Subject: Self-braking descender for our rope teams

We equip cave rescue and rope access teams, and we need a self-braking rope descender for going down a single fixed rope. Users weigh up to 150 kg with their kit. When they let go of the handle, the device has to stop and hold them, on dry rope and on wet. One hand must be enough to start and control the descent, with no more than 400 N at the handle.

It has to take low-stretch rope to EN 1891 type A, from 9 to 13 mm. It hangs from the harness on an EN 362 carabiner of 10 to 12 mm stock. Users fit and remove the rope on a ledge, in gloves, so the device must stay on its carabiner while they do it, and nothing may come loose. If there is a catch, it should open with 15 N or less. We will pull the device to 12 kN, after EN 341.

Folded, it should fit a pouch of 260 x 70 x 40 mm. We would like it to weigh 350 g or less, because it is carried all day. It will live in water, mud and grit, and is rinsed at best.

We expect to order 20,000 a year. The maker is a metal hardware shop. It has no annealing furnace, and its coining press takes only soft sheet.

Regards,
Purchasing, rope equipment

**Design reasoning**

## What the rope and the hand ask for

The working load is 150 kg, or 1,500 N. I take the friction of rope on metal as 0.2 and allow for 0.15 on wet, slick rope. A strong hand can give 450 N, so the handle and its stops must bear that, although 400 N is the limit for use. The pull test is 12 kN.

## Slowing, holding and letting the rope in

| Choice | Option | At the brief's limits | Result |
|---|---|---|---|
| Brake | Fixed bars, friction only | 450° of wrap cuts the tension 4.8 times; 1,500 / 4.8 = 310 N is left in the tail | Runs when the hand opens |
| | Cam pinching a straight rope | 1,500 / (2 x 0.2) = 3,750 N of pinch through the whole descent | Speed hangs on the pinch alone, and all the heat goes there |
| | S-shaped wrap, with one sheave a cam | Wrap slows the rope; the pinch comes in to lock it | Chosen |
| Frame | One plate, sheaves overhung | 2,300 N x 11.5 mm = 26 Nm; an M8 core alone would see about 1,000 MPa | Too weak |
| | Two plates with closed eyes | The carabiner must come off before the plate opens | Fails the ledge rule |
| | Closed eye behind, gated hook in front | The rear plate stays clipped while the front one swings | Chosen |

The loaded rope comes down the left side, passes under the cam, rises on the right, crosses between cam and upper sheave, and leaves over that sheave past a top pin. Neither sheave spins.

## The cam locks itself

Half a turn under the cam leaves 1,500 / 1.87 = 800 N on its right side. The difference turns the cam clockwise, and its nose lifts against the rope. More pinch gives more drag, so the brake pulls itself on.

The nose works against a 10 mm steel dowel in the underside of the aluminium sheave, standing 1.8 mm proud of the flat. The gap is 14.3 mm with the handle squeezed, which passes 13 mm rope, and 2.3 mm after 36° of travel. I expect 13 mm rope to lock near 22° and 9 mm rope near 30°, with about 3.1 kN of pinch on the thin one. The travel ends about 7° short of dead centre, so the nose can't snap past.

A dowel through handle and cam runs in a bay in the rear plate's edge, whose ends are both stops. With no rope in, 450 N at 89 mm gives 40 Nm, or 2.05 kN on the dowel at 19.5 mm. Over 28 mm² that is 73 MPa of shear.

## How hard the hand pulls

On 13 mm rope, with the handle squeezed, the cam's torque is 1,500 x 30 − 800 x 26 = 24 Nm. The middle of the grip is 89 mm below the pivot, so the hand holds about 270 N. With the rubbing I estimate 300 N. The handle is therefore screwed and dowelled straight to the cam, with no linkage.

## Opening without unclipping

The front plate turns on the lower nut's 12 mm shoulder. Its two notches slide under the upper nut and the top pin's head, which stop it from bowing outward. The shoulder is 3.25 mm long for a 3 mm plate, which leaves 0.25 mm of play.

The hook's mouth is closed by a sprung gate. Pressed to its stop, the gate clears 16.6 mm, enough for a 12 mm carabiner. Its spring gives about 84 Nmm shut and 143 Nmm open; at a 19 mm lever that is 4 to 7.5 N. The plate swings 118°, but the rope is laid in at about 85°, because at its stop the plate covers the way in. Once shut, the carabiner through both plates keeps it there.

## Plates that meet at the carabiner

The plates are 19 mm apart at the sheaves. The rear one is joggled forward and the front one bent back, so that they nearly meet at the carabiner. The rear eye is 16 x 30 mm and leaves 18.4 x 3 = 55 mm² beside it. If that plate took all 12 kN, the direct stress would be 218 MPa against a yield of 503; bending from the joggle comes on top: 12,000 N x 8.7 mm over 34 x 3² / 6 = 51 mm³ is some 2,000 MPa, so the joggle would yield and straighten.

## Pieces and how they are made

| Piece | Material | Process, and what it asks |
|---|---|---|
| Rear plate, front plate | 7075-T6, 3 mm | Progressive die; inside bends R 18. The front plate's shallow border groove and lead-ins are ball-milled, as the coining press can't take this sheet |
| Handle | 7075-T6, 4 mm | Blanked, edge rounded, countersunk, reamed |
| Upper sheave | 6061-T6 | Turned from bar, flat milled; groove R 6.5 for a round tool |
| Cam | 304 | Lost-wax cast; 2 mm rim, 2.5 mm web; bore reamed |
| Top pin | 304 | Turned; hollow tail rolled over at assembly |
| Shoulder nuts (2) | 304 | Cold formed, tapped |
| Bushing | Phosphor bronze | Turned to 11.92 mm for the cam's 12 mm bore |
| Gate | PA6 | Moulded; a slide cores the slot |
| Gate rivet | 304, annealed bar | Turned: heading would harden the tail, and there is no furnace to soften it |
| Gate sleeve | 304 | Cold headed, pierced |
| Cam spring, gate spring | 301 spring wire | Coiled |
| Grip | TPE | Moulded on a long core |

Bought parts are two M8 x 30 button-head bolts, an M5 x 12 countersunk screw, three dowels (10 x 18, 6 x 12 and a hardened 6 x 16), and two washers. All are stainless.

## Order of assembly

1. Roll the top pin's tail over in the rear plate.
2. Press the wear dowel and key dowel into the sheave. Set it on the plate, then fit both bolts, the upper nut and the bushing.
3. Lay the greased spring in the cam. Turn the handle home to wind it, press in the stop dowel and drive the screw.
4. Lower this group over the bushing; the spring's leg drops into a countersunk hole. Add the pivot washer and the grip.
5. Build sleeve, spring and gate onto the front plate, and roll the rivet over its washer.
6. Lay the front plate on partly open and tighten the lower nut to 12 Nm, with thread lock.

## Check against the brief

The model that follows doesn't have the changes below yet. Brake, hook, rear plate, cam and panic stop hold up its release.

- **Stops and holds, dry:** to be tested. I estimate a margin of 1.0 to 1.7 at a friction of 0.2; thick rope is the worst.
- **Stops and holds, wet:** missed on slick rope. At 0.15 I expect it to creep, so the tail hand must stay on the rope. The cam's nose must be reshaped to pinch harder, until all rope from 9 to 13 mm holds with margin at 0.15 and so when dry too. Then it must be tested, also for cuts in the 9 mm rope's sheath.
- **400 N at the handle:** to be tested; the estimate is 300 N. The reshaped nose may raise it, but not past 400 N.
- **One hand to start and control:** missed on slick rope, which needs the tail hand until the nose is reshaped; to be tested on dry rope.
- **Rope of 9 to 13 mm:** 13 mm passes the 14.3 mm gap; the grip on 9 mm rope is to be tested.
- **Carabiner of 10 to 12 mm:** met, with a 16 mm eye and a 16.6 mm mouth.
- **Rope fitted while clipped, nothing loose:** met by the layout, save for the grip, whose hold must be tested wet; use in gloves is to be tested.
- **Catch at 15 N:** to be tested. By calculation it takes 7.5 N at the middle of the thumb edge. The ribs start 13 mm below the rivet, where it takes 143 / 13 = 11 N; at 9 mm, nearer the pivot, it would take about 16 N.
- **12 kN:** missed by the hook, and by the rear plate's joggle, which yields if left to carry alone. The joggle must be made shallower or thicker, and the lower bolt worked out for 12 x 2,300 / 1,500 = 18 kN. The open hook is the weak half. It yields early, at an estimated 1.7 kN, and hands its share to the rear plate. A hard stop can pass that and bend it open, so it needs a stronger section, to be worked out; that adds grams.
- **Pouch of 260 x 70 x 40 mm:** met, at 233 x 62 x 34 mm.
- **350 g:** missed, at 385 g. The solid sheave, cast cam, dowels and washers cost the weight. As the changes add more, would purchasing accept a heavier device?
- **Water and mud:** the frame drains, but samples must be cycled dirty. The handle is still bare 7075 against steel and needs anodising.
- **20,000 a year from the maker:** not shown. The plates need no furnace or coining, but the shop must say whether it casts, moulds and coils or buys those pieces in.

Other weak spots remain. There is no panic stop: a hard squeeze opens the brake fully. It needs one, a handle that frees the cam to lock when pulled too far. That takes a release in place of the fixed joint between the two, to be worked out and tried in gloves. The cam beside its hub is close to its limit under a 450 N hand and needs a thicker web there, sized for the harder pinch too, and the grip's hold is unproven. The cam spring must stay greased or it can bind, though braking doesn't need it. Rinsing won't renew the grease, so the recess needs a seal, to be worked out. With a slack rope the carabiner lets the front plate swing a few degrees, and the lead-ins must seat it again, which is to be tried under a sudden load.

design.py (build123d, millimetres) builds the pieces and their assembly, and ends with product, the parts list, where each made piece names the folder of its shop programs. Its other words: bodies: what moves as one, the first standing still; joins: how the copies of a body hold; joints: a tree, each at 0 in the pose drawn; holds_by: the pair that keeps a setting, or hand, or load; flexible: thin and springy; stops: copies that meet at the end of a range; springs: their two ends; order: each copy with the way it comes from, and how far; show: about six seconds of the product at work; stands: false if it is held, hung or bolted down; set: formed after fitting; carries: the load of its use; yearly: how many are made in a year; spec: the ratings, loads, sizes and flows of such a product; turn: leaves its place by turning.

FILE: design.py
"""Self-braking bobbin descender for 9 to 13 mm rope.

Pieces are drawn as seen from the front: x toward the gate, y toward the top pin, z toward the viewer.
The origin is where the lower bolt leaves the rear plate's inner face. Outlines are corners (x, y, radius).
"""
from math import atan2, cos, degrees, hypot, radians, sin, tan

from build123d import *


# Frame
RATED_LOAD, HAND_FORCE, THUMB_FORCE = 1500, 450, 70  # N, at most; 150 kg is released with about 300
PINCH_FORCE, PINCH_ANGLE = 3100, 76  # N and direction of the nose's push on 9 mm rope at the rated load
SHEET = 3
GAP = 19  # between the plates
PLAY = 0.25  # end play of the front plate
UPPER_BOLT = (-8.5, 54.3)
TOP_PIN = (-21.8, 85.1)
BOLT_D, BOLT_L, BOLT_HOLE, BOLT_NM = 8, 30, 8.2, 12  # M8 x 1.25
BEND_R = 6 * SHEET  # inside, in both plates, as 7075-T6 needs
HEIGHT = 134.9  # of the lower bolt over the grip's end

# Shoulder nut, top pin, bushing and dowels
NUT_AF, NUT_H, NUT_CHAMFER = 15, 4.7, 0.8
SHOULDER_D, SHOULDER_L, SHOULDER_EDGE, NUT_SEAT_D, PIVOT_HOLE = 12, SHEET + PLAY, 0.2, 14.2, 12.3
PIN_D, PIN_HEAD_H = 12, 2.5
NECK_D, NECK_L, NECK_LEAD, WAIST_D, WAIST_L, WAIST_R = 8.5, 3.6, 0.5, 7.4, 17, 3
TAIL_D, TAIL_BORE, TAIL_BORE_Z, TAIL_HEAD_D, TAIL_HEAD_H = 8, 6, -2.5, 10.5, 1  # hollow, rolled over behind the rear plate
CAM_BORE, BUSH_D = 12, 11.92
WASHER = (8.4, 22, 1.5)  # NF E25-514 L M8: bore, outside, thickness; backs the front plate at its pivot
DOWEL_D, DOWEL_FIT = 6, 0.02  # m6 pins in seats reamed that much under size
EDGE = 0.4  # chamfer of turned edges

# Rear plate
REAR_HEAD = [(10.6, 98, 32.5), (-27.5, 98, 8), (-32.5, 85, 9), (-17.5, 66, 30)]  # left edge
REAR_FOOT = [(-16, -38, 60), (-15, -115, 16), (19.9, -115, 18), (17.9, -40, 200)]
BAY_FLOOR, BAY_MOUTH = 16, 24  # radii of the bay in the left edge, whose ends stop the cam
JOGGLE_Y, JOGGLE_L, JOGGLE_ANGLE = -40, 45, 11  # brings the eye toward the rope's plane
EYE, EYE_W, EYE_L = (1.2, -81.7), 16, 30  # takes EN 362 carabiners of 10 to 12 mm stock
KEY, KEY_HOLE = (5, 43), 6.1  # for the dowel that keys the sheave
LEG_HOLE, LEG_SINK = 2.5, 4.5  # for the cam spring's leg; the countersink leads it in

# Front plate
FRONT_Z = GAP + PLAY / 2
KNEE_Y, KNEE_ANGLE = -29, 5.5
NOTCH_PLAY = 0.3  # a side
LEAD_INS, LEAD_ANGLE = [(UPPER_BOLT, 12, 10.5), (TOP_PIN, 3.5, 8)], 15  # cones on the notches' lips: pin, degrees of swing, radius
CROWN = [(10.3, 97.4, 32.5), (-24.7, 97.4, 5), (-30.7, 87.3, 1.2)]
TOOTH = [(-26.1, 78.4, 1.5), (-22.4, 69.8, 25), (-20.5, 59.6, 2)]
HOOK = [(-16.7, 45.9, 3), (-20.8, -63, 180), (-32.6, -121, 23.5), (17.7, -121, 22.5), (21, -79.6, 1.5),
        (16.8, -79.6, 1.5), (5.3, -97.1, 8), (-9.2, -97.1, 8), (-5.6, -81.2, 1.5)]
MOUTH = [(-7.3, -79, 1.5), (-7.3, -65.2, 8), (17.4, -47.9, 6.9)]  # under the gate
LOBE = [(17.4, -39, 4), (13.8, -34.3, 4), (16.9, -29.7, 2)]
BORDER_R, BORDER_DEPTH = 1.5, 0.4  # round-bottomed
BORDER = [(-25.2, 93.6, 0), (-16.3, 95.1, 8.8), (-10.3, 81.2, 8.8), (-20.6, 75.4, 2.5), (-17.4, 64.5, 3),
          (1.7, 66.3, 10.4), (1.7, 45.6, 10.4), (-12.6, 43.1, 3), (-16.6, -64, 170), (-26.9, -116.7, 19),
          (15.3, -116.7, 19), (18, -87.4, 1.4), (15.1, -86.7, 1.4), (14.3, -89.4, 0)]
BORDER_BRANCH = [(-15.1, -14, 0), (-15.5, -29.5, 30), (-4.9, -46, 17), (-14.2, -65, 42), (-10.8, -89, 20),
                 (-11.8, -102, 11.5), (8.7, -102, 12.5), BORDER[-1]]

# Upper sheave
SHEAVE, SHEAVE_D, SHEAVE_TILT = (-2.7, 46.5), 43.5, 5
FACE_BEVEL = (1.7, 0.5)  # round the front face: width, depth
ANVIL, ANVIL_R = 13.2, 1.8  # the flat, from the centre; radius of the edge that the rope leaves it by
ROPE_Z, U_R, U_DEPTH, LIP_R = 11, 6.5, 4, 2  # groove for rope to 13 mm
WEAR, WEAR_D, WEAR_L = (-5.5, -10), 10, 18  # the dowel lies across the flat and stands 1.8 proud of it
KEY_L, KEY_SEAT, KEY_DRILLED = 12, 10, 11

# Cam
CAM_W, CAM_CENTRE, CAM_R, CAM_WALL, CAM_EDGE = 14.5, (-2.1, -3.6), 23.5, 2, 0.8
CAM_TOP, CAM_TOP_ANGLE, NOSE_R, HEEL_R = 13.6, 15, 5, 4  # the nose pinches the rope
CAM_GROOVE_R, CAM_GROOVE_DEPTH, GROOVE_ARC, GROOVE_HEEL = 9, 1.8, (188, 203), (8, 44)  # rope groove
RIB_W, RIB_ANGLES, CAST_R = 2, (-15, -115), 0.6
WEB, WEB_ANGLE = 2.5, 75  # from this spoke round to the first rib; carries pinch and hand force to the hub
HUB_D, BOSS_W, ARBOR_D, RECESS_D, RECESS_DEPTH, WASHER_RECESS = 17.5, 11, 16.5, 24.5, CAM_W / 2, 23.5
TRAVEL = 36  # to the stop, 7 short of dead centre; rope of 13 to 9 mm stops the cam at about 22 to 30 degrees
STOP_R, STOP_ANGLE, STOP_L, STOP_Z = 19.5, 180 + TRAVEL / 2, 16, -2.8  # the dowel that keys the handle and stops the cam
SCREW_R, SCREW_ANGLE, SCREW_D, SCREW_L, SCREW_HEAD, SCREW_HEAD_H = 18, -68, 5, 12, 11.2, 3.1  # ISO 10642 M5 x 0.8
SCREW_HOLE, SCREW_SINK, TAP_LEAD = 5.8, 11.5, 5.6

# Handle and grip, in a frame turned by ARM_TILT
ARM_TILT, ARM_X, ARM_TOP, ARM_ROUND = 1.5, -37.5, -8, 3
ARM_T, ARM_IN, ARM_END = 4, -20.5, -128  # thickness, inner edge and end
HANDLE_Z = (GAP - CAM_W - ARM_T) / 2
HANDLE_HEAD = [(-17, 17, 12), (19.5, 7, 6), (18.5, -25, 20), (ARM_IN, -31, 14)]
BARB = [(ARM_IN, -106, 0), (ARM_IN - 1.2, -118, 0), (ARM_IN, -118, 0)]  # the grip catches behind it
ARM_HOLES, ARM_HOLE_D = [((ARM_X + ARM_IN) / 2, y) for y in (-72, -87, -102)], 8  # save weight
HANDLE_BORE, LEG_SLOT_R, LEG_SLOT_W = 12.2, 11, 3.3  # the slot's end keeps the spring wound while the cam is off
LEG_SLOT_SPARE = 3  # degrees; once fitted, the leg bears on the rear plate and not on the slot's end
GRIP_TOP, GRIP_EDGE, GRIP_MOUTH_R = -43.5, 3.5, 1
GRIP_WALL, GRIP_SQUEEZE, GRIP_RELIEF = 1.8, 0.4, 1.8  # squeeze a side; the relief stiffens the mould's core
GRIP_OUTLINE = [(-42, GRIP_TOP + 2, 0), (-42, -134.2, 7), (-12.9, -133, 13), (-18.6, -100, 80), (-18.6, GRIP_TOP + 2, 0)]

# Gate, about its rivet on the front plate's middle plane
RIVET = (10.4, -44.1)
GATE_OUTLINE = [(2.3, 13.6, 6.6), (-19.7, -10.2, 48), (-19.7, -34.8, 2.5), (-6, -34.7, 16), (2.9, -40.2, 4.5),
                (6.7, -33.6, 5), (9.3, -7, 8)]
GATE_FRONT, GATE_REAR, GATE_EDGE, GATE_SLOT, DRAFT = 4.6, -6.2, 2, 3.3, 1
GATE_FLOOR = [(2.6, -42), (2.6, -39), (5.6, -5.3), (10, -2.7)]  # of the slot; its lower end is the stop of the pressed gate
CORE_X, CORE_Y = (-30, 10), (-42, 12)
CHANNEL_X, CHANNEL_Y, CHANNEL_Z, CORE_DRAFT = GATE_FLOOR[2][0], (5.6, -16), -7.75, 0.6  # room for the spring
HUMP, HUMP_Z, HUMP_EDGE = [(7.4, 12, 0), (-25, 12, 0), (-25, -18, 0), (6.4, -18, 3)], -9.3, 2.4  # over that room; it peeps past the plate's lobe
ROPE_RELIEF = [(2.5, 4.5, 0.5), (6.5, 12, 0), (-20, 12, 0), (-20, -12.5, 0), (-1.3, 5.8, 5)]  # the rear cheek clears 13 mm rope on the cam, gate shut or pressed
THUMB_RIBS, THUMB_PITCH, THUMB_START, THUMB_D = 14, 1.3, 6.9, 0.7  # the first is 13 below the rivet, as the gate is stiff to press nearer to it
RIVET_HEAD_D, RIVET_HEAD_H, RIVET_HEAD_R, RIVET_EDGE, RIVET_SINK = 8.5, 1.5, 0.3, 0.2, 8.8
RIVET_D, RIVET_HOLE = 3.2, 3.3  # slim, so that both cheeks keep a diameter of nylon beside the hole
RIVET_TAIL_D, RIVET_BORE, RIVET_SET_D, RIVET_SET_H = 2.6, 1.7, 3.9, 0.5  # semi-tubular and annealed, rolled to 1.5 x the tail
RIVET_WASHER = (2.7, 6, 0.5)  # ISO 7089 M2.5
SLEEVE_D, SLEEVE_L, SLEEVE_EDGE, SLEEVE_HOLE = 6, 9.2, 0.2, 6.3  # on the rivet, between the cheeks
GATE_OPEN, SWING = 31.5, 117.7  # to their stops

# Torsion springs: wire, mean radius, pitch, degrees of wrap, radius of the leg bends, legs, preload in degrees
CAM_WIRE, CAM_COIL_R, CAM_PITCH, CAM_WRAP, CAM_LEG_R, CAM_LEGS, CAM_PRELOAD = 1.3, 10.5, 1.32, 1444, 2.4, (5.9, 1.8), 60
CAM_COIL_Z, CAM_LEG_ANGLE = 5.1, 106  # the coil fills its recess, which keeps it square; the angle is that of the leg's hole in the cam
GATE_WIRE, GATE_COIL_R, GATE_PITCH, GATE_WRAP, GATE_LEG_R, GATE_PRELOAD = 1.1, 4.6, 1.12, 1590, 2.4, 45
GATE_LEGS = (1.2, 6.2, 11)  # hook, leg to the plate, leg to the gate
GATE_COIL_Z, GATE_COIL_START, HOOK_HOLE = -2.2, 150, 3.5


def polar(r, angle, about=(0, 0)):
    return about[0] + r * cos(radians(angle)), about[1] + r * sin(radians(angle))


def bearing(point, about=(0, 0)):
    return degrees(atan2(point[1] - about[1], point[0] - about[0]))


def rounded(corners):
    """A face from its corners."""
    with BuildSketch() as face:
        with BuildLine():
            FilletPolyline([c[:2] for c in corners], radius=[c[2] for c in corners], close=True)
        make_face()
    return face.sketch


def open_line(corners):
    with BuildLine() as line:
        FilletPolyline([c[:2] for c in corners], radius=[c[2] for c in corners[1:-1]])
    return line.wire()


def formed(line):
    """A wide sheet that is bent along x; line: its middle, as (y, z)."""
    section = Face(open_line([(*p, BEND_R + SHEET / 2) for p in line]).offset_2d(SHEET / 2))
    with BuildPart() as sheet:
        with BuildSketch(Plane.YZ):
            add(section)
        extrude(amount=60, both=True)
    return sheet.part


def drafted(corners, height):
    """An outline raised from z = 0, its walls leaning in."""
    with BuildPart() as block:
        extrude(rounded(corners), height)
        draft(block.faces().filter_by(Plane.XY, reverse=True), Plane.XY, DRAFT)
    return block.part


def notch(pin, d, room):
    """The two corners of a notch's floor, that much room beyond a pin of diameter d."""
    floor = polar(d / 2 + room, bearing(pin) - 90, pin)
    return [(*polar(side * (d / 2 + NOTCH_PLAY), bearing(pin), floor), d / 2 + 0.1) for side in (1, -1)]


def bay_end(angle, side):
    """Floor and mouth corners of the bay's end, which the stop pin meets at that angle."""
    beside = polar(DOWEL_D / 2, angle + side * 90)
    return [(*polar(BAY_FLOOR, angle, beside), DOWEL_D / 2), (*polar(BAY_MOUTH, angle, beside), 2)]


# Places that follow from the sizes
BAY = [*bay_end(STOP_ANGLE - TRAVEL, -1)[::-1], (-BAY_FLOOR / cos(radians(TRAVEL / 2)), 0, BAY_FLOOR - 1), *bay_end(STOP_ANGLE, 1)]
REAR_OUTLINE = REAR_HEAD + BAY + REAR_FOOT
FRONT_OUTLINE = CROWN + notch(TOP_PIN, NECK_D, NOTCH_PLAY) + TOOTH + notch(UPPER_BOLT, SHOULDER_D, 0.04) + HOOK + MOUTH + LOBE
FRONT_LINE = [(120, SHEET / 2), (KNEE_Y, SHEET / 2), polar(-110, KNEE_ANGLE, (KNEE_Y, SHEET / 2))]
JOGGLE_Z = JOGGLE_L * tan(radians(JOGGLE_ANGLE)) - SHEET / 2
REAR_LINE = [(120, -SHEET / 2), (JOGGLE_Y, -SHEET / 2), (JOGGLE_Y - JOGGLE_L, JOGGLE_Z), (-140, JOGGLE_Z)]
GATE_ON_PLATE = Pos(*RIVET, SHEET / 2 + (RIVET[1] - KNEE_Y) * tan(radians(KNEE_ANGLE))) * Rot(KNEE_ANGLE, 0, 0)
GATE_MID = (GATE_FRONT + GATE_REAR) / 2
STOP, SCREW = polar(STOP_R, STOP_ANGLE), polar(SCREW_R, SCREW_ANGLE)
LEAD_CONES = [(polar(hypot(*pin), bearing(pin) + swing), r) for pin, swing, r in LEAD_INS]
LEG_R, LEG_LEAD = hypot(CAM_COIL_R, CAM_LEG_R), bearing((CAM_COIL_R, CAM_LEG_R))
LEG_PLAY = degrees((LEG_HOLE - CAM_WIRE) / 2 / LEG_R)
COIL_START, CAM_COIL_H = (CAM_LEG_ANGLE + LEG_LEAD + CAM_WRAP) % 360, CAM_PITCH * CAM_WRAP / 360
REAR_LEG_HOLE = polar(LEG_R, COIL_START + LEG_LEAD + LEG_PLAY)
LEG_ARC = (LEG_SLOT_R, COIL_START + LEG_LEAD - ARM_TILT - LEG_SLOT_SPARE, TRAVEL + LEG_SLOT_SPARE)  # radius, start, sweep
GATE_HOOK = polar(GATE_LEGS[1] + GATE_LEG_R, GATE_COIL_START + 90, polar(GATE_COIL_R, GATE_COIL_START))
GATE_HOOK_HOLE = polar((HOOK_HOLE - GATE_WIRE) / 2, GATE_COIL_START + 195, GATE_HOOK)
SHEAVE_BOLT, SHEAVE_KEY = (polar(hypot(p[0] - SHEAVE[0], p[1] - SHEAVE[1]), bearing(p, SHEAVE) - SHEAVE_TILT) for p in (UPPER_BOLT, KEY))
GROOVE_CENTRE = SHEAVE_D / 2 - U_DEPTH + U_R
HANDLE_STOP, HANDLE_SCREW = polar(STOP_R, STOP_ANGLE - ARM_TILT), polar(SCREW_R, SCREW_ANGLE - ARM_TILT)
HANDLE_OUTLINE = [(ARM_X, ARM_TOP, 2), *HANDLE_HEAD, *BARB, (ARM_IN, ARM_END, 4), (ARM_X, ARM_END, 2)]
GRIP_MID = (ARM_T - GRIP_RELIEF) / 2
BUSH_L, DOWEL_SEAT, WEAR_SEAT = GAP - WASHER[2], DOWEL_D - DOWEL_FIT, WEAR_D - 1.5 * DOWEL_FIT
UP = (Align.CENTER, Align.CENTER, Align.MIN)


def make_rear_plate():
    eye_top = EYE[1] + (EYE_L - EYE_W) / 2
    ramp = Plane(Pos(EYE[0], eye_top, (JOGGLE_Y - eye_top) * tan(radians(JOGGLE_ANGLE)) - SHEET / 2) * Rot(-JOGGLE_ANGLE, 0, 0))
    with BuildPart() as plate:
        add(formed(REAR_LINE))
        extrude(rounded(REAR_OUTLINE), 20, both=True, mode=Mode.INTERSECT)
        with BuildSketch():
            with Locations((0, 0), UPPER_BOLT):
                Circle(BOLT_HOLE / 2)
            with Locations(TOP_PIN):
                Circle(TAIL_D / 2)
            with Locations(KEY):
                Circle(KEY_HOLE / 2)
            with Locations((EYE[0], EYE[1] - 1)):
                SlotOverall(EYE_L - 2, EYE_W, rotation=90)
        extrude(amount=20, both=True, mode=Mode.SUBTRACT)
        with Locations(ramp):  # the eye's upper end is square to the joggle
            Cylinder(EYE_W / 2, 4 * SHEET, mode=Mode.SUBTRACT)
        with Locations(REAR_LEG_HOLE):
            CounterSinkHole(LEG_HOLE / 2, LEG_SINK / 2, SHEET, 90)
    return plate.part


def border(corners):
    """A line of the groove along the front plate's edge and round its hook."""
    level = formed(FRONT_LINE).moved(Pos(Z=BORDER_R - BORDER_DEPTH))
    path = open_line(corners).moved(Pos(Z=20)).project_to_shape(level, (0, 0, -1))[0]
    with BuildPart() as groove:
        with BuildSketch(Plane(path @ 0, x_dir=(0, 0, 1), z_dir=path % 0)):
            Circle(BORDER_R)
            Rectangle(3 * BORDER_R, 1.7 * BORDER_R, mode=Mode.INTERSECT)
        sweep(path=path)
    return [groove.part, *(Solid.make_sphere(BORDER_R + 0.02).moved(Pos(path @ end)) for end in (0, 1))]


def make_front_plate():
    with BuildPart() as plate:
        add(formed(FRONT_LINE))
        extrude(rounded(FRONT_OUTLINE), 20, both=True, mode=Mode.INTERSECT)
        for line in (BORDER, BORDER_BRANCH):
            add(border(line), mode=Mode.SUBTRACT)
        for at, r in LEAD_CONES:
            with Locations(Plane((*at, SHEET), z_dir=(0, 0, -1))):
                Cone(r, 0, r * tan(radians(LEAD_ANGLE)), align=UP, mode=Mode.SUBTRACT)
        Hole(PIVOT_HOLE / 2)
        with Locations(GATE_ON_PLATE):
            Hole(SLEEVE_HOLE / 2)
            with Locations(GATE_HOOK_HOLE):
                Hole(HOOK_HOLE / 2)
    return plate.part


def make_upper_sheave():
    r = SHEAVE_D / 2
    with BuildPart() as sheave:
        Cylinder(r, GAP, align=UP)
        with Locations((0, 0, ROPE_Z)):
            Torus(GROOVE_CENTRE, U_R, mode=Mode.SUBTRACT)
        fillet(sheave.edges(Select.NEW), LIP_R)
        split(bisect_by=Plane.XZ.offset(ANVIL), keep=Keep.BOTTOM)
        fillet(sheave.faces().sort_by(Axis.Y)[0].edges().filter_by(lambda e: e.center().X < -1), ANVIL_R)
        add(turned([(0, 0, 0), (r - EDGE, 0, 0), (r + 1, EDGE + 1, 0), (r + FACE_BEVEL[0], GAP - 2 * FACE_BEVEL[1], 0),
                    (r - FACE_BEVEL[0], GAP, 0), (0, GAP, 0)]), mode=Mode.INTERSECT)
        with Locations(SHEAVE_BOLT):
            Hole(BOLT_HOLE / 2)
        with Locations(WEAR):
            Hole(WEAR_SEAT / 2)
        with Locations(SHEAVE_KEY):
            Hole(DOWEL_SEAT / 2, KEY_SEAT)
            Hole(DOWEL_D / 2 - 0.1, KEY_DRILLED)
    return sheave.part


def cam_outline(inset=0):
    with BuildSketch() as face:
        with Locations(CAM_CENTRE):
            Circle(CAM_R - inset)
            Rectangle(CAM_R - inset, 2 * CAM_R, align=(Align.MAX, Align.MIN))
        with Locations(Rot(Z=-CAM_TOP_ANGLE) * Pos(Y=CAM_TOP - inset)):
            Rectangle(4 * CAM_R, 2 * CAM_R, align=(Align.CENTER, Align.MIN), mode=Mode.SUBTRACT)
        fillet(face.vertices().sort_by(Axis.Y)[-1], NOSE_R - inset)
        fillet(face.vertices().filter_by(lambda v: v.Y > 0).sort_by(Axis.X)[-1], HEEL_R - inset)
    return face.sketch


def cam_groove(wall=0):
    """The rope's way round under the cam, running out below the nose and over the heel; with a wall, the metal behind it too."""
    r = CAM_R - CAM_GROOVE_DEPTH + CAM_GROOVE_R
    with BuildPart() as groove:
        with BuildLine(Plane((*CAM_CENTRE, CAM_W / 2))):
            wrap = CenterArc((0, 0), r, *GROOVE_ARC)
            Line(wrap @ 0 - (wrap % 0) * CAM_R, wrap @ 0)
            heel = sum(GROOVE_ARC)
            CenterArc(polar(r - CAM_GROOVE_R - GROOVE_HEEL[0], heel), CAM_GROOVE_R + GROOVE_HEEL[0], heel, GROOVE_HEEL[1])
        with BuildSketch(Plane((*polar(r, GROOVE_ARC[0], CAM_CENTRE), CAM_W / 2), z_dir=wrap % 0).offset(-CAM_R)):
            Circle(CAM_GROOVE_R + wall)
        sweep()
    return groove.part


def cam_windows():
    """The hollows between the cam's rim, hub, ribs and web."""
    with BuildPart() as windows:
        with BuildSketch():
            add(cam_outline(CAM_WALL))
            Circle(HUB_D / 2, mode=Mode.SUBTRACT)
            for angle, width in [(WEB_ANGLE, 2 * RIB_W), *((angle, RIB_W) for angle in RIB_ANGLES)]:
                with Locations(Rot(Z=angle)):
                    Rectangle(2 * CAM_R, width, align=(Align.MIN, Align.CENTER), mode=Mode.SUBTRACT)
        extrude(amount=CAM_W)
        fillet(windows.edges().filter_by(Axis.Z), CAST_R)
        add(cam_groove(CAM_WALL), mode=Mode.SUBTRACT)
        with BuildSketch(Plane.XY.offset(RECESS_DEPTH)) as web:
            Polygon((0, 0), *[polar(2 * CAM_R, a) for a in (WEB_ANGLE, 150, 225, 290, RIB_ANGLES[0])], align=None)
        extrude(amount=WEB, mode=Mode.SUBTRACT)
        with BuildSketch():  # behind the web: a wall round the spring, and the bosses where the handle drives
            add(web.sketch_local)
            Circle(RECESS_D / 2 + CAM_WALL, mode=Mode.INTERSECT)
            with Locations(Rot(Z=STOP_ANGLE), Rot(Z=SCREW_ANGLE)):
                Rectangle(2 * CAM_R, BOSS_W, align=(Align.MIN, Align.CENTER))
            with Locations(Rot(Z=CAM_LEG_ANGLE)):  # the wall runs into the rim without a cusp
                Rectangle(2 * CAM_R, 4 * CAM_WALL, align=(Align.MIN, Align.CENTER))
        extrude(amount=RECESS_DEPTH, mode=Mode.SUBTRACT)
    return windows.part

def cam_casting():
    with BuildPart() as cam:
        extrude(cam_outline(), CAM_W)
        fillet(cam.edges().filter_by(Axis.Z, reverse=True), CAM_EDGE)
        add([cam_groove(), cam_windows()], mode=Mode.SUBTRACT)
        with BuildSketch():  # recess for the spring
            Circle(RECESS_D / 2)
            Circle(ARBOR_D / 2, mode=Mode.SUBTRACT)
        extrude(amount=RECESS_DEPTH, mode=Mode.SUBTRACT)
        with Locations((0, 0, CAM_W)):
            Hole(WASHER_RECESS / 2, WASHER[2])
        with Locations(polar(LEG_R, CAM_LEG_ANGLE)):
            Cylinder(LEG_HOLE / 2, CAM_W, align=UP, mode=Mode.SUBTRACT)
    return cam.part


def make_cam():
    with BuildPart() as cam:
        add(cam_casting())
        Hole(CAM_BORE / 2)
        with Locations(STOP):
            Hole(DOWEL_SEAT / 2)
        with Locations(Plane(SCREW, z_dir=(0, 0, -1))):
            CounterSinkHole(SCREW_D / 2, TAP_LEAD / 2, CAM_W, 90)
    return cam.part

def arm_section(inner):
    """The handle's section from its rounded outer edge to x = inner."""
    return rounded([(inner, ARM_T, 0), (ARM_X, ARM_T, ARM_ROUND), (ARM_X, 0, 0), (inner, 0, 0)])


def make_handle():
    with BuildPart() as handle:
        with BuildSketch():
            add(rounded(HANDLE_OUTLINE[::-1]))
            Circle(HANDLE_BORE / 2, mode=Mode.SUBTRACT)
            SlotArc(CenterArc((0, 0), *LEG_ARC, mode=Mode.PRIVATE), LEG_SLOT_W, mode=Mode.SUBTRACT)
            with Locations(HANDLE_STOP):
                Circle(DOWEL_SEAT / 2, mode=Mode.SUBTRACT)
            with Locations(ARM_HOLES):
                Circle(ARM_HOLE_D / 2, mode=Mode.SUBTRACT)
        extrude(amount=ARM_T)
        with BuildSketch(Plane.XZ):
            add(arm_section(CAM_R))
        extrude(amount=-ARM_END, both=True, mode=Mode.INTERSECT)
        with Locations(Plane(HANDLE_SCREW, z_dir=(0, 0, -1))):
            CounterSinkHole(SCREW_HOLE / 2, SCREW_SINK / 2, ARM_T, 90)
    return handle.part


def grip_body():
    with BuildPart() as grip:
        with Locations((0, 0, GRIP_MID)):
            add(drafted(GRIP_OUTLINE, ARM_T + GRIP_WALL - GRIP_MID))
        fillet(grip.edges().group_by(Axis.Z)[-1].filter_by(lambda e: e.center().Y < GRIP_TOP), GRIP_EDGE)
        mirror(about=Plane.XY.offset(GRIP_MID))
        split(bisect_by=Plane.XZ.offset(-GRIP_TOP))
        fillet(grip.faces().sort_by(Axis.Y)[-1].edges(), GRIP_MOUTH_R)
    return grip.part


def grip_core():
    """The hollow, tight on the handle's front and edges; it leaves a bead behind the barb."""
    relief = rounded([(ARM_IN, 0, 0), (ARM_X, 0, 0), (ARM_X + GRIP_RELIEF, -GRIP_RELIEF, 0), (ARM_IN - GRIP_RELIEF, -GRIP_RELIEF, 0)])
    section = arm_section(ARM_IN) + relief
    with BuildPart() as core:
        with BuildSketch(Plane.XZ.offset(-GRIP_TOP)):
            offset(section, -GRIP_SQUEEZE)
        extrude(amount=GRIP_TOP - ARM_END)
        with BuildSketch():
            Polygon(*[corner[:2] for corner in BARB], align=None)
        extrude(amount=ARM_T, both=True, mode=Mode.SUBTRACT)
    return core.part


def make_grip():
    with BuildPart() as grip:
        add(grip_body())
        add(grip_core(), mode=Mode.SUBTRACT)
    return grip.part


def gate_hump():
    """The rear cheek stands further out over the spring."""
    with BuildPart() as hump:
        add(drafted(GATE_OUTLINE, GATE_MID - HUMP_Z))
        add(drafted(HUMP, GATE_MID - HUMP_Z), mode=Mode.INTERSECT)
        fillet(hump.edges().group_by(Axis.Z)[-1], HUMP_EDGE)
    return hump.part.mirror(Plane.XY.offset(GATE_MID / 2))


def gate_body():
    (x0, y0, _), (x1, y1, _) = GATE_OUTLINE[-1], GATE_OUTLINE[-2]
    down = bearing((x1, y1), (x0, y0))
    with BuildPart() as gate:
        with Locations((0, 0, GATE_MID)):
            add(drafted(GATE_OUTLINE, GATE_FRONT - GATE_MID))
        fillet(gate.edges().group_by(Axis.Z)[-1], GATE_EDGE)
        with Locations(*[Pos(*polar(THUMB_START + i * THUMB_PITCH, down, (x0, y0)), GATE_MID) for i in range(THUMB_RIBS)]):
            Cone(THUMB_D / 2, THUMB_D / 2 + 0.15, GATE_FRONT - GATE_MID, align=UP, mode=Mode.SUBTRACT)  # thumb ribs
        mirror(about=Plane.XY.offset(GATE_MID))
        add(gate_hump())
        with Locations((0, 0, HUMP_Z)):
            add(drafted(ROPE_RELIEF, -HUMP_Z), mode=Mode.SUBTRACT)
    return gate.part


def gate_core():
    """The slot that straddles the plate, with the channel for the spring behind it."""
    (left, right), (bottom, top) = CORE_X, CORE_Y
    narrow, wide = GATE_SLOT / 2, GATE_SLOT / 2 + (right - left) * tan(radians(CORE_DRAFT))
    with BuildPart() as channel:
        with BuildSketch(Plane.YZ.offset(CHANNEL_X)):
            with Locations((sum(CHANNEL_Y) / 2, CHANNEL_Z / 2)):
                Rectangle(CHANNEL_Y[0] - CHANNEL_Y[1], -CHANNEL_Z)
        extrude(amount=left - right, taper=-CORE_DRAFT)
        fillet(channel.faces().sort_by(Axis.X)[-1].edges().sort_by(Axis.Y)[-1], CHANNEL_X - 0.2)
    with BuildPart() as core:
        with BuildSketch(Plane.XZ):
            Polygon((right, narrow), (left, wide), (left, -wide), (right, -narrow), align=None)
        extrude(amount=-bottom, both=True)
        add(channel.part)
        with BuildSketch():
            Polygon(*GATE_FLOOR, (right, top), (left, top), (left, bottom), align=None)
        extrude(amount=-HUMP_Z, both=True, mode=Mode.INTERSECT)
    return core.part


def rivet_holes():
    with BuildPart() as holes:
        with Locations((0, 0, GATE_FRONT - RIVET_HEAD_H)):
            Cylinder(RIVET_SINK / 2, RIVET_HEAD_H, align=UP)
        with Locations((0, 0, HUMP_Z)):
            Cylinder(RIVET_HOLE / 2, GATE_FRONT - HUMP_Z, align=UP)
    return holes.part


def make_gate():
    with BuildPart() as gate:
        add(gate_body())
        add([gate_core(), rivet_holes()], mode=Mode.SUBTRACT)
    return gate.part


def turned(corners):
    """A solid of revolution about z; corners: (r, z, radius)."""
    section = rounded(corners)
    with BuildPart() as piece:
        with BuildSketch(Plane.XZ):
            add(section)
        revolve(axis=Axis.Z)
    return piece.part


RIVET_SEAT, RIVET_POINT = HUMP_Z - 0.04, 0.3  # the bore ends in the drill's point
RIVET_BODY = [(RIVET_TAIL_D / 2, RIVET_SEAT, 0), (RIVET_D / 2, RIVET_SEAT, 0), (RIVET_D / 2, GATE_FRONT - RIVET_HEAD_H, 0),
              (RIVET_HEAD_D / 2, GATE_FRONT - RIVET_HEAD_H, RIVET_EDGE), (RIVET_HEAD_D / 2, GATE_FRONT, RIVET_HEAD_R), (0, GATE_FRONT, 0),
              (0, RIVET_SEAT + RIVET_POINT, 0), (RIVET_BORE / 2, RIVET_SEAT, 0)]


def make_gate_rivet():
    """Its hollow tail is rolled over a washer that seats on its shoulder, so that setting it doesn't load the gate."""
    under = RIVET_SEAT - RIVET_WASHER[2]
    end = under - RIVET_SET_H
    return turned([*RIVET_BODY, (RIVET_BORE / 2, end, 0.5), (RIVET_SET_D / 2, end, 0.3), (RIVET_SET_D / 2, under, 0), (RIVET_TAIL_D / 2, under, 0)])


def make_gate_sleeve():
    """The gate's journal in the front plate, and the arbor of its spring."""
    with BuildPart() as sleeve:
        Cylinder(SLEEVE_D / 2, SLEEVE_L, align=UP)
        chamfer(sleeve.edges().filter_by(GeomType.CIRCLE), SLEEVE_EDGE)
        Hole(RIVET_HOLE / 2)
    return sleeve.part


WAIST_Z = (GAP - WAIST_L) / 2
PIN_TOP = GAP + NECK_L + PIN_HEAD_H


def top_pin_body():
    with BuildPart() as pin:
        Cylinder(PIN_D / 2, PIN_TOP, align=UP)
        chamfer(pin.edges().sort_by(Axis.Z)[-1], EDGE)
        with BuildSketch(Plane.XZ):
            with Locations((WAIST_D / 2, GAP / 2)):
                RectangleRounded(PIN_D, WAIST_L, WAIST_R, align=(Align.MIN, Align.CENTER))
            with Locations((NECK_D / 2, GAP)):
                Rectangle(PIN_D, NECK_L, align=Align.MIN)
        revolve(axis=Axis.Z, mode=Mode.SUBTRACT)
        chamfer(pin.edges().filter_by(GeomType.CIRCLE).filter_by_position(Axis.Z, GAP, GAP + NECK_L).group_by(SortBy.RADIUS)[-1], NECK_LEAD)
    return pin.part


def pin_tail(outside):
    """The top pin's tail from its outside, which runs from the shoulder to the bore's mouth; the bore ends in the drill's point."""
    tip = TAIL_BORE_Z + TAIL_BORE / 2 / tan(radians(59))
    return turned([(0, 0, 0), *outside, (TAIL_BORE / 2, TAIL_BORE_Z, 0), (0, tip, 0)])


def make_top_pin():
    end = -SHEET - TAIL_HEAD_H
    with BuildPart() as pin:
        add(top_pin_body())
        add(pin_tail([(TAIL_D / 2, 0, 0), (TAIL_D / 2, -SHEET, 0), (TAIL_HEAD_D / 2, -SHEET, 0), (TAIL_HEAD_D / 2, end, 0.8), (TAIL_BORE / 2, end, 1)]))
    return pin.part


NUT_TOP, NUT_CORNER = SHOULDER_L + NUT_H, NUT_AF / 2 / cos(radians(30))
NUT_PROFILE = [(SHOULDER_D / 2 - SHOULDER_EDGE, 0), (SHOULDER_D / 2, SHOULDER_EDGE), (SHOULDER_D / 2, SHOULDER_L), (NUT_SEAT_D / 2, SHOULDER_L),
               (NUT_CORNER, SHOULDER_L + NUT_CHAMFER), (NUT_CORNER, NUT_TOP - NUT_CHAMFER), (NUT_AF / 2 - 0.1, NUT_TOP)]


def make_shoulder_nut():
    with BuildPart() as nut:
        with BuildSketch():
            RegularPolygon(NUT_AF / 2, 6, major_radius=False)
        extrude(amount=NUT_TOP)
        add(turned([(r, z, 0) for r, z in [(0, 0), *NUT_PROFILE, (0, NUT_TOP)]]), mode=Mode.INTERSECT)
        with Locations((0, 0, NUT_TOP)):
            CounterSinkHole(BOLT_D / 2, BOLT_D / 2 + EDGE, NUT_TOP, 90)
    return nut.part


def make_bushing():
    with BuildPart() as bushing:
        Cylinder(BUSH_D / 2, BUSH_L, align=UP)
        chamfer(bushing.edges().filter_by(GeomType.CIRCLE), EDGE)
        Hole(BOLT_HOLE / 2)
    return bushing.part


def wire_of(path, d):
    with BuildPart() as wire:
        with BuildSketch(Plane(path @ 0, z_dir=path % 0)):
            Circle(d / 2)
        sweep(path=path)
    return wire.part


def make_cam_spring():
    """Left-hand coil with both legs along its axis; braking winds it tighter."""
    with BuildLine() as path:
        coil = Helix(CAM_PITCH, CAM_COIL_H, CAM_COIL_R, lefthand=True)
        for end, way, leg in ((0, -1, CAM_LEGS[0]), (1, 1, CAM_LEGS[1])):
            heading, axial = way * (coil % end), Vector(0, 0, way)
            knee = TangentArc(coil @ end, coil @ end + (heading + axial) * CAM_LEG_R, tangent=heading)
            Line(knee @ 1, knee @ 1 + (knee % 1) * leg)
    return wire_of(path.wire(), CAM_WIRE)


def make_gate_spring():
    """Right-hand coil; one leg is hooked in the plate, the other bears on the floor of the gate's slot."""
    hook, plate_leg, gate_leg = GATE_LEGS
    with BuildLine() as path:
        coil = Helix(GATE_PITCH, GATE_PITCH * GATE_WRAP / 360, GATE_COIL_R)
        out, back, down = coil % 1, Vector(0, -1, 0), Vector(0, 0, -1)
        flat = Vector(out.X, out.Y).normalized()
        Spline(coil @ 1, coil @ 1 + flat * gate_leg, tangents=[out, flat], tangent_scalars=[0.5, 1])
        leg = Spline(coil @ 0, coil @ 0 + back * plate_leg, tangents=[-(coil % 0), back], tangent_scalars=[0.5, 1])
        knee = TangentArc(leg @ 1, leg @ 1 + (back + down) * GATE_LEG_R, tangent=back)
        Line(knee @ 1, knee @ 1 + down * hook)
    return wire_of(path.wire(), GATE_WIRE)


def make_axle_bolt():
    """ISO 7380 button head."""
    with BuildPart() as bolt:
        with BuildSketch(Plane.XZ):
            with BuildLine():
                Polyline((2.8, 4.4), (0, 4.4), (0, -BOLT_L), (BOLT_D / 2 - 0.6, -BOLT_L), (BOLT_D / 2, 0.6 - BOLT_L), (BOLT_D / 2, 0), (7, 0), (7, 0.7))
                RadiusArc((7, 0.7), (2.8, 4.4), -7)
            make_face()
        revolve(axis=Axis.Z)
        with BuildSketch(Plane.XY.offset(4.4)):
            RegularPolygon(2.5, 6, major_radius=False)
        extrude(amount=-2.6, mode=Mode.SUBTRACT)
    return bolt.part


def make_handle_screw():
    """ISO 10642 countersunk head."""
    with BuildPart() as screw:
        add(turned([(0, -SCREW_L, 0), (SCREW_D / 2, -SCREW_L, 0.4), (SCREW_D / 2, -SCREW_HEAD_H, 0), (SCREW_HEAD / 2, 0, 0), (0, 0, 0)]))
        with BuildSketch():
            RegularPolygon(1.5, 6, major_radius=False)
        extrude(amount=-1.9, mode=Mode.SUBTRACT)
    return screw.part


def dowel(d, length):
    with BuildPart() as pin:
        Cylinder(d / 2, length, align=UP)
        chamfer(pin.edges().filter_by(GeomType.CIRCLE), d / 10)
    return pin.part


def make_wear_pin():
    return dowel(WEAR_D, WEAR_L)


def make_key_pin():
    return dowel(DOWEL_D, KEY_L)


def make_stop_pin():
    """Pressed through the handle into the cam; its end runs in the bay of the rear plate's edge."""
    return dowel(DOWEL_D, STOP_L)


def washer(bore, outside, thickness):
    with BuildPart() as ring:
        Cylinder(outside / 2, thickness, align=UP)
        Hole(bore / 2)
    return ring.part


def make_pivot_washer():
    return washer(*WASHER)


def make_rivet_washer():
    return washer(*RIVET_WASHER)


# The descender hangs upright, its front plate toward -y
FRAME = Pos(Z=HEIGHT) * Rot(X=90)
AT_SHEAVE = FRAME * Pos(*SHEAVE) * Rot(Z=SHEAVE_TILT)
AT_HANDLE = FRAME * Pos(Z=HANDLE_Z) * Rot(Z=ARM_TILT)
AT_FRONT = FRAME * Pos(Z=FRONT_Z)
AT_GATE = AT_FRONT * GATE_ON_PLATE
AT_CAM_SPRING = FRAME * Pos(Z=CAM_COIL_Z) * Rot(Z=COIL_START)
AT_GATE_SPRING = AT_GATE * Pos(Z=GATE_COIL_Z) * Rot(Z=GATE_COIL_START) * Rot(X=180)

if __name__ == "__main__":
    bolt, nut = make_axle_bolt(), make_shoulder_nut()
    assembly = Compound(children=[
        FRAME * make_rear_plate(),  # Rear plate-1
        FRAME * Pos(*TOP_PIN) * make_top_pin(),  # Top pin-1
        AT_SHEAVE * make_upper_sheave(),  # Upper sheave-1
        AT_SHEAVE * Pos(*WEAR, (GAP - WEAR_L) / 2) * make_wear_pin(),  # Wear pin-1
        FRAME * Pos(*KEY, -SHEET) * make_key_pin(),  # Key pin-1
        *[FRAME * Pos(*at, -SHEET) * Rot(X=180) * bolt for at in (UPPER_BOLT, (0, 0))],  # Axle bolt
        FRAME * Pos(*UPPER_BOLT, GAP) * Rot(Z=27) * nut,  # Shoulder nut-1
        FRAME * Pos(Z=GAP) * nut,  # Shoulder nut-2
        FRAME * make_bushing(),  # Bushing-1
        FRAME * Pos(Z=BUSH_L) * make_pivot_washer(),  # Pivot washer-1
        FRAME * Pos(Z=HANDLE_Z + ARM_T) * make_cam(),  # Cam-1
        AT_CAM_SPRING * make_cam_spring(),  # Cam spring-1
        AT_HANDLE * make_handle(),  # Handle-1
        FRAME * Pos(*SCREW, HANDLE_Z + (SCREW_SINK - SCREW_D) / 2 - SCREW_HEAD_H) * Rot(X=180) * make_handle_screw(),  # Handle screw-1
        FRAME * Pos(*STOP, STOP_Z) * make_stop_pin(),  # Stop pin-1
        AT_HANDLE * make_grip(),  # Grip-1
        AT_FRONT * make_front_plate(),  # Front plate-1
        AT_GATE * make_gate(),  # Gate-1
        AT_GATE * Pos(Z=SHEET / 2 - SLEEVE_L) * make_gate_sleeve(),  # Gate sleeve-1
        AT_GATE * make_gate_rivet(),  # Gate rivet-1
        AT_GATE * Pos(Z=RIVET_SEAT - RIVET_WASHER[2]) * make_rivet_washer(),  # Rivet washer-1
        AT_GATE_SPRING * make_gate_spring(),  # Gate spring-1
    ])


def point(frame, *at):
    return list((frame * Pos(*at)).position)


def way(frame, *along):
    return list((Rot(*frame.orientation) * Pos(*along)).position)


FRONT, REAR = way(FRAME, 0, 0, 1), way(FRAME, 0, 0, -1)
PIVOT = point(FRAME, 0, 0, 0)
product = {
    "name": "Self-braking rope descender",
    "yearly": 20000,
    "pieces": {
        "Rear plate": {"folder": "rear_plate", "material": "aluminium 7075-T6", "finish": "#8f9194 anodised aluminium"},
        "Front plate": {"folder": "front_plate", "material": "aluminium 7075-T6", "finish": "#8f9194 anodised aluminium"},
        "Upper sheave": {"folder": "upper_sheave", "material": "aluminium 6061-T6", "finish": "aluminium"},
        "Cam": {"folder": "cam", "material": "stainless steel 304", "finish": "polished stainless steel"},
        "Handle": {"folder": "handle", "material": "aluminium 7075-T6", "finish": "aluminium"},
        "Grip": {"folder": "grip", "material": "TPE", "finish": "black rubber"},
        "Gate": {"folder": "gate", "material": "PA6", "finish": "black plastic"},
        "Gate rivet": {"folder": "gate_rivet", "material": "stainless steel 304", "finish": "stainless steel", "set": True},
        "Gate sleeve": {"folder": "gate_sleeve", "material": "stainless steel 304", "finish": "stainless steel"},
        "Top pin": {"folder": "top_pin", "material": "stainless steel 304", "finish": "stainless steel", "set": True},
        "Shoulder nut": {"folder": "shoulder_nut", "material": "stainless steel 304", "finish": "stainless steel"},
        "Bushing": {"folder": "bushing", "material": "phosphor bronze", "finish": "bronze"},
        "Cam spring": {"folder": "cam_spring", "material": "stainless spring steel 301", "finish": "stainless steel", "flexible": True},
        "Gate spring": {"folder": "gate_spring", "material": "stainless spring steel 301", "finish": "stainless steel", "flexible": True},
        "Wear pin": {"bought": f"ISO2338 {WEAR_D}x{WEAR_L} A2", "material": "stainless steel 304", "finish": "stainless steel"},
        "Key pin": {"bought": f"ISO2338 {DOWEL_D}x{KEY_L} A2", "material": "stainless steel 304", "finish": "stainless steel"},
        "Stop pin": {"bought": f"hardened dowel pin {DOWEL_D} m6 x {STOP_L}, stainless C1, ISO 8734", "material": "stainless steel 420, hardened", "finish": "stainless steel"},
        "Pivot washer": {"bought": "plain washer NF E25-514 L M8, 8.4 x 22 x 1.5, A2", "material": "stainless steel 304", "finish": "stainless steel"},
        "Rivet washer": {"bought": "ISO7089 M2.5 A2", "material": "stainless steel 304", "finish": "stainless steel"},
        "Axle bolt": {"bought": f"ISO7380 M{BOLT_D}x{BOLT_L} A2, thread lock, tightened to {BOLT_NM} Nm", "material": "stainless steel 304", "finish": "stainless steel"},
        "Handle screw": {"bought": f"ISO10642 M{SCREW_D}x{SCREW_L} A2, thread lock", "material": "stainless steel 304", "finish": "stainless steel"},
    },
    "bodies": {
        "frame": ["Rear plate-1"],
        "cam": ["Cam-1", "Handle-1", "Handle screw-1", "Stop pin-1", "Grip-1"],
        "front plate": ["Front plate-1", "Gate spring-1"],
        "gate": ["Gate-1", "Gate sleeve-1", "Gate rivet-1", "Rivet washer-1"],
    },
    "joins": [
        ["Top pin-1", "Rear plate-1", "stake"],
        ["Wear pin-1", "Upper sheave-1", "press"],
        ["Key pin-1", "Upper sheave-1", "press"],
        ["Stop pin-1", "Cam-1", "press"],
        ["Stop pin-1", "Handle-1", "press"],
        ["Grip-1", "Handle-1", "press"],  # stretched on, and caught behind the barb as well
        ["Gate rivet-1", "Rivet washer-1", "stake"],
    ],
    "joints": [
        {"name": "brake", "type": "hinge", "on": "frame", "moves": "cam", "at": PIVOT, "axis": REAR, "range": [0, TRAVEL]},
        {"name": "swing", "type": "hinge", "on": "frame", "moves": "front plate", "at": PIVOT, "axis": REAR, "range": [0, SWING], "holds_by": "hand"},
        {"name": "gate", "type": "hinge", "on": "front plate", "moves": "gate", "at": point(AT_GATE, 0, 0, 0), "axis": way(AT_GATE, 0, 0, -1), "range": [0, GATE_OPEN]},
    ],

    "stops": [
        {"joint": "brake", "at": 0, "between": ["Stop pin-1", "Rear plate-1"]},
        {"joint": "brake", "at": TRAVEL, "between": ["Stop pin-1", "Rear plate-1"]},
        {"joint": "swing", "at": 0, "between": ["Front plate-1", "Shoulder nut-1"]},
        {"joint": "swing", "at": SWING, "between": ["Front plate-1", "Upper sheave-1"]},
        {"joint": "gate", "at": 0, "between": ["Gate-1", "Front plate-1"]},
        {"joint": "gate", "at": GATE_OPEN, "between": ["Gate-1", "Front plate-1"]},
    ],
    "springs": [
        {"copy": "Cam spring-1", "from": ["frame", point(AT_CAM_SPRING, CAM_COIL_R, CAM_LEG_R, -CAM_LEG_R - CAM_LEGS[0])],
         "to": ["cam", point(FRAME, *polar(LEG_R, CAM_LEG_ANGLE), CAM_COIL_Z + CAM_COIL_H + CAM_LEG_R + CAM_LEGS[1])]},
        {"copy": "Gate spring-1", "from": ["front plate", point(AT_GATE, *GATE_HOOK, SHEET / 2)],
         "to": ["gate", point(AT_GATE_SPRING, *polar(GATE_LEGS[2], GATE_WRAP + 90, polar(GATE_COIL_R, GATE_WRAP)), GATE_PITCH * GATE_WRAP / 360)]},
    ],

    "order": [
        {"put": ["Rear plate-1"]},
        {"put": ["Top pin-1"], "from": FRONT, "travel": 15},
        {"group": "sheave", "steps": [{"put": ["Upper sheave-1"]}, {"put": ["Wear pin-1", "Key pin-1"], "from": REAR, "travel": 25}]},
        {"put": ["@sheave"], "from": FRONT, "travel": 30},
        {"put": ["Axle bolt-1", "Axle bolt-2"], "from": REAR, "travel": 35},
        {"put": ["Shoulder nut-1"], "from": FRONT, "travel": 15},
        {"put": ["Bushing-1"], "from": FRONT, "travel": 35},
        {"group": "cam", "steps": [
            {"put": ["Cam-1"]},
            {"put": ["Cam spring-1"], "from": REAR, "travel": 20},  # greased, as its coil rubs the recess
            {"put": ["Handle-1"], "from": REAR, "travel": 15},  # its slot takes the spring's leg; turning it home on a mandrel winds the spring
            {"put": ["Stop pin-1"], "from": REAR, "travel": 20},
            {"put": ["Handle screw-1"], "from": REAR, "travel": 15}]},
        {"put": ["@cam"], "from": FRONT, "travel": 40},  # the wound spring's leg stands over the countersunk hole
        {"put": ["Pivot washer-1"], "from": FRONT, "travel": 15},
        {"put": ["Grip-1"], "from": way(AT_HANDLE, 0, -1, 0), "travel": 90},
        {"group": "front", "steps": [
            {"put": ["Front plate-1"]},
            {"put": ["Gate sleeve-1"], "from": way(AT_GATE, 0, 0, -1), "travel": 10},  # greased, which keeps it in the plate until the gate is on
            {"put": ["Gate spring-1"], "from": way(AT_GATE, 0, 0, -1), "travel": 15},
            {"put": ["Gate-1"], "path": [way(AT_GATE, 3, 4.6, 0), way(AT_GATE, 35, 0, 0)]},
            {"put": ["Gate rivet-1"], "from": way(AT_GATE, 0, 0, 1), "travel": 20},
            {"put": ["Rivet washer-1"], "from": way(AT_GATE, 0, 0, -1), "travel": 10}]},
        {"put": ["@front"], "turn": {"at": PIVOT, "axis": REAR, "angle": 25}, "from": FRONT, "travel": 30},
        {"put": ["Shoulder nut-2"], "from": FRONT, "travel": 15},
    ],
    "show": [
        {"move": {"gate": GATE_OPEN}, "seconds": 0.5},
        {"move": {"swing": 85}, "seconds": 1.3},
        {"move": {"swing": 0}, "seconds": 1.3},
        {"move": {"gate": 0}, "seconds": 0.4},
        {"move": {"brake": TRAVEL}, "seconds": 0.8},
        {"move": {"brake": 0}, "seconds": 1},
        {"move": {"brake": TRAVEL}, "seconds": 0.6},
        {"move": {"brake": 0}, "seconds": 0.8},
    ],
    "stands": False,  # it hangs between rope and harness
    "carries": [{"on": ["Cam-1"], "newtons": RATED_LOAD, "way": [0, 0, 1]}],
    "spec": {
        "size": [62, 34, 233], "grams": 385, "use": "held, outdoor, wet", "celsius": [-30, 60],
        "loads": [{"on": "Rear plate-1", "newtons": RATED_LOAD, "way": [0, 0, -1], "at": point(FRAME, EYE[0], EYE[1] - EYE_L / 2, JOGGLE_Z)},
                  {"on": "Wear pin-1", "newtons": PINCH_FORCE, "way": way(FRAME, *polar(1, PINCH_ANGLE), 0)},
                  {"joint": "brake", "newtons": HAND_FORCE}, {"joint": "gate", "newtons": THUMB_FORCE}],
    },
}
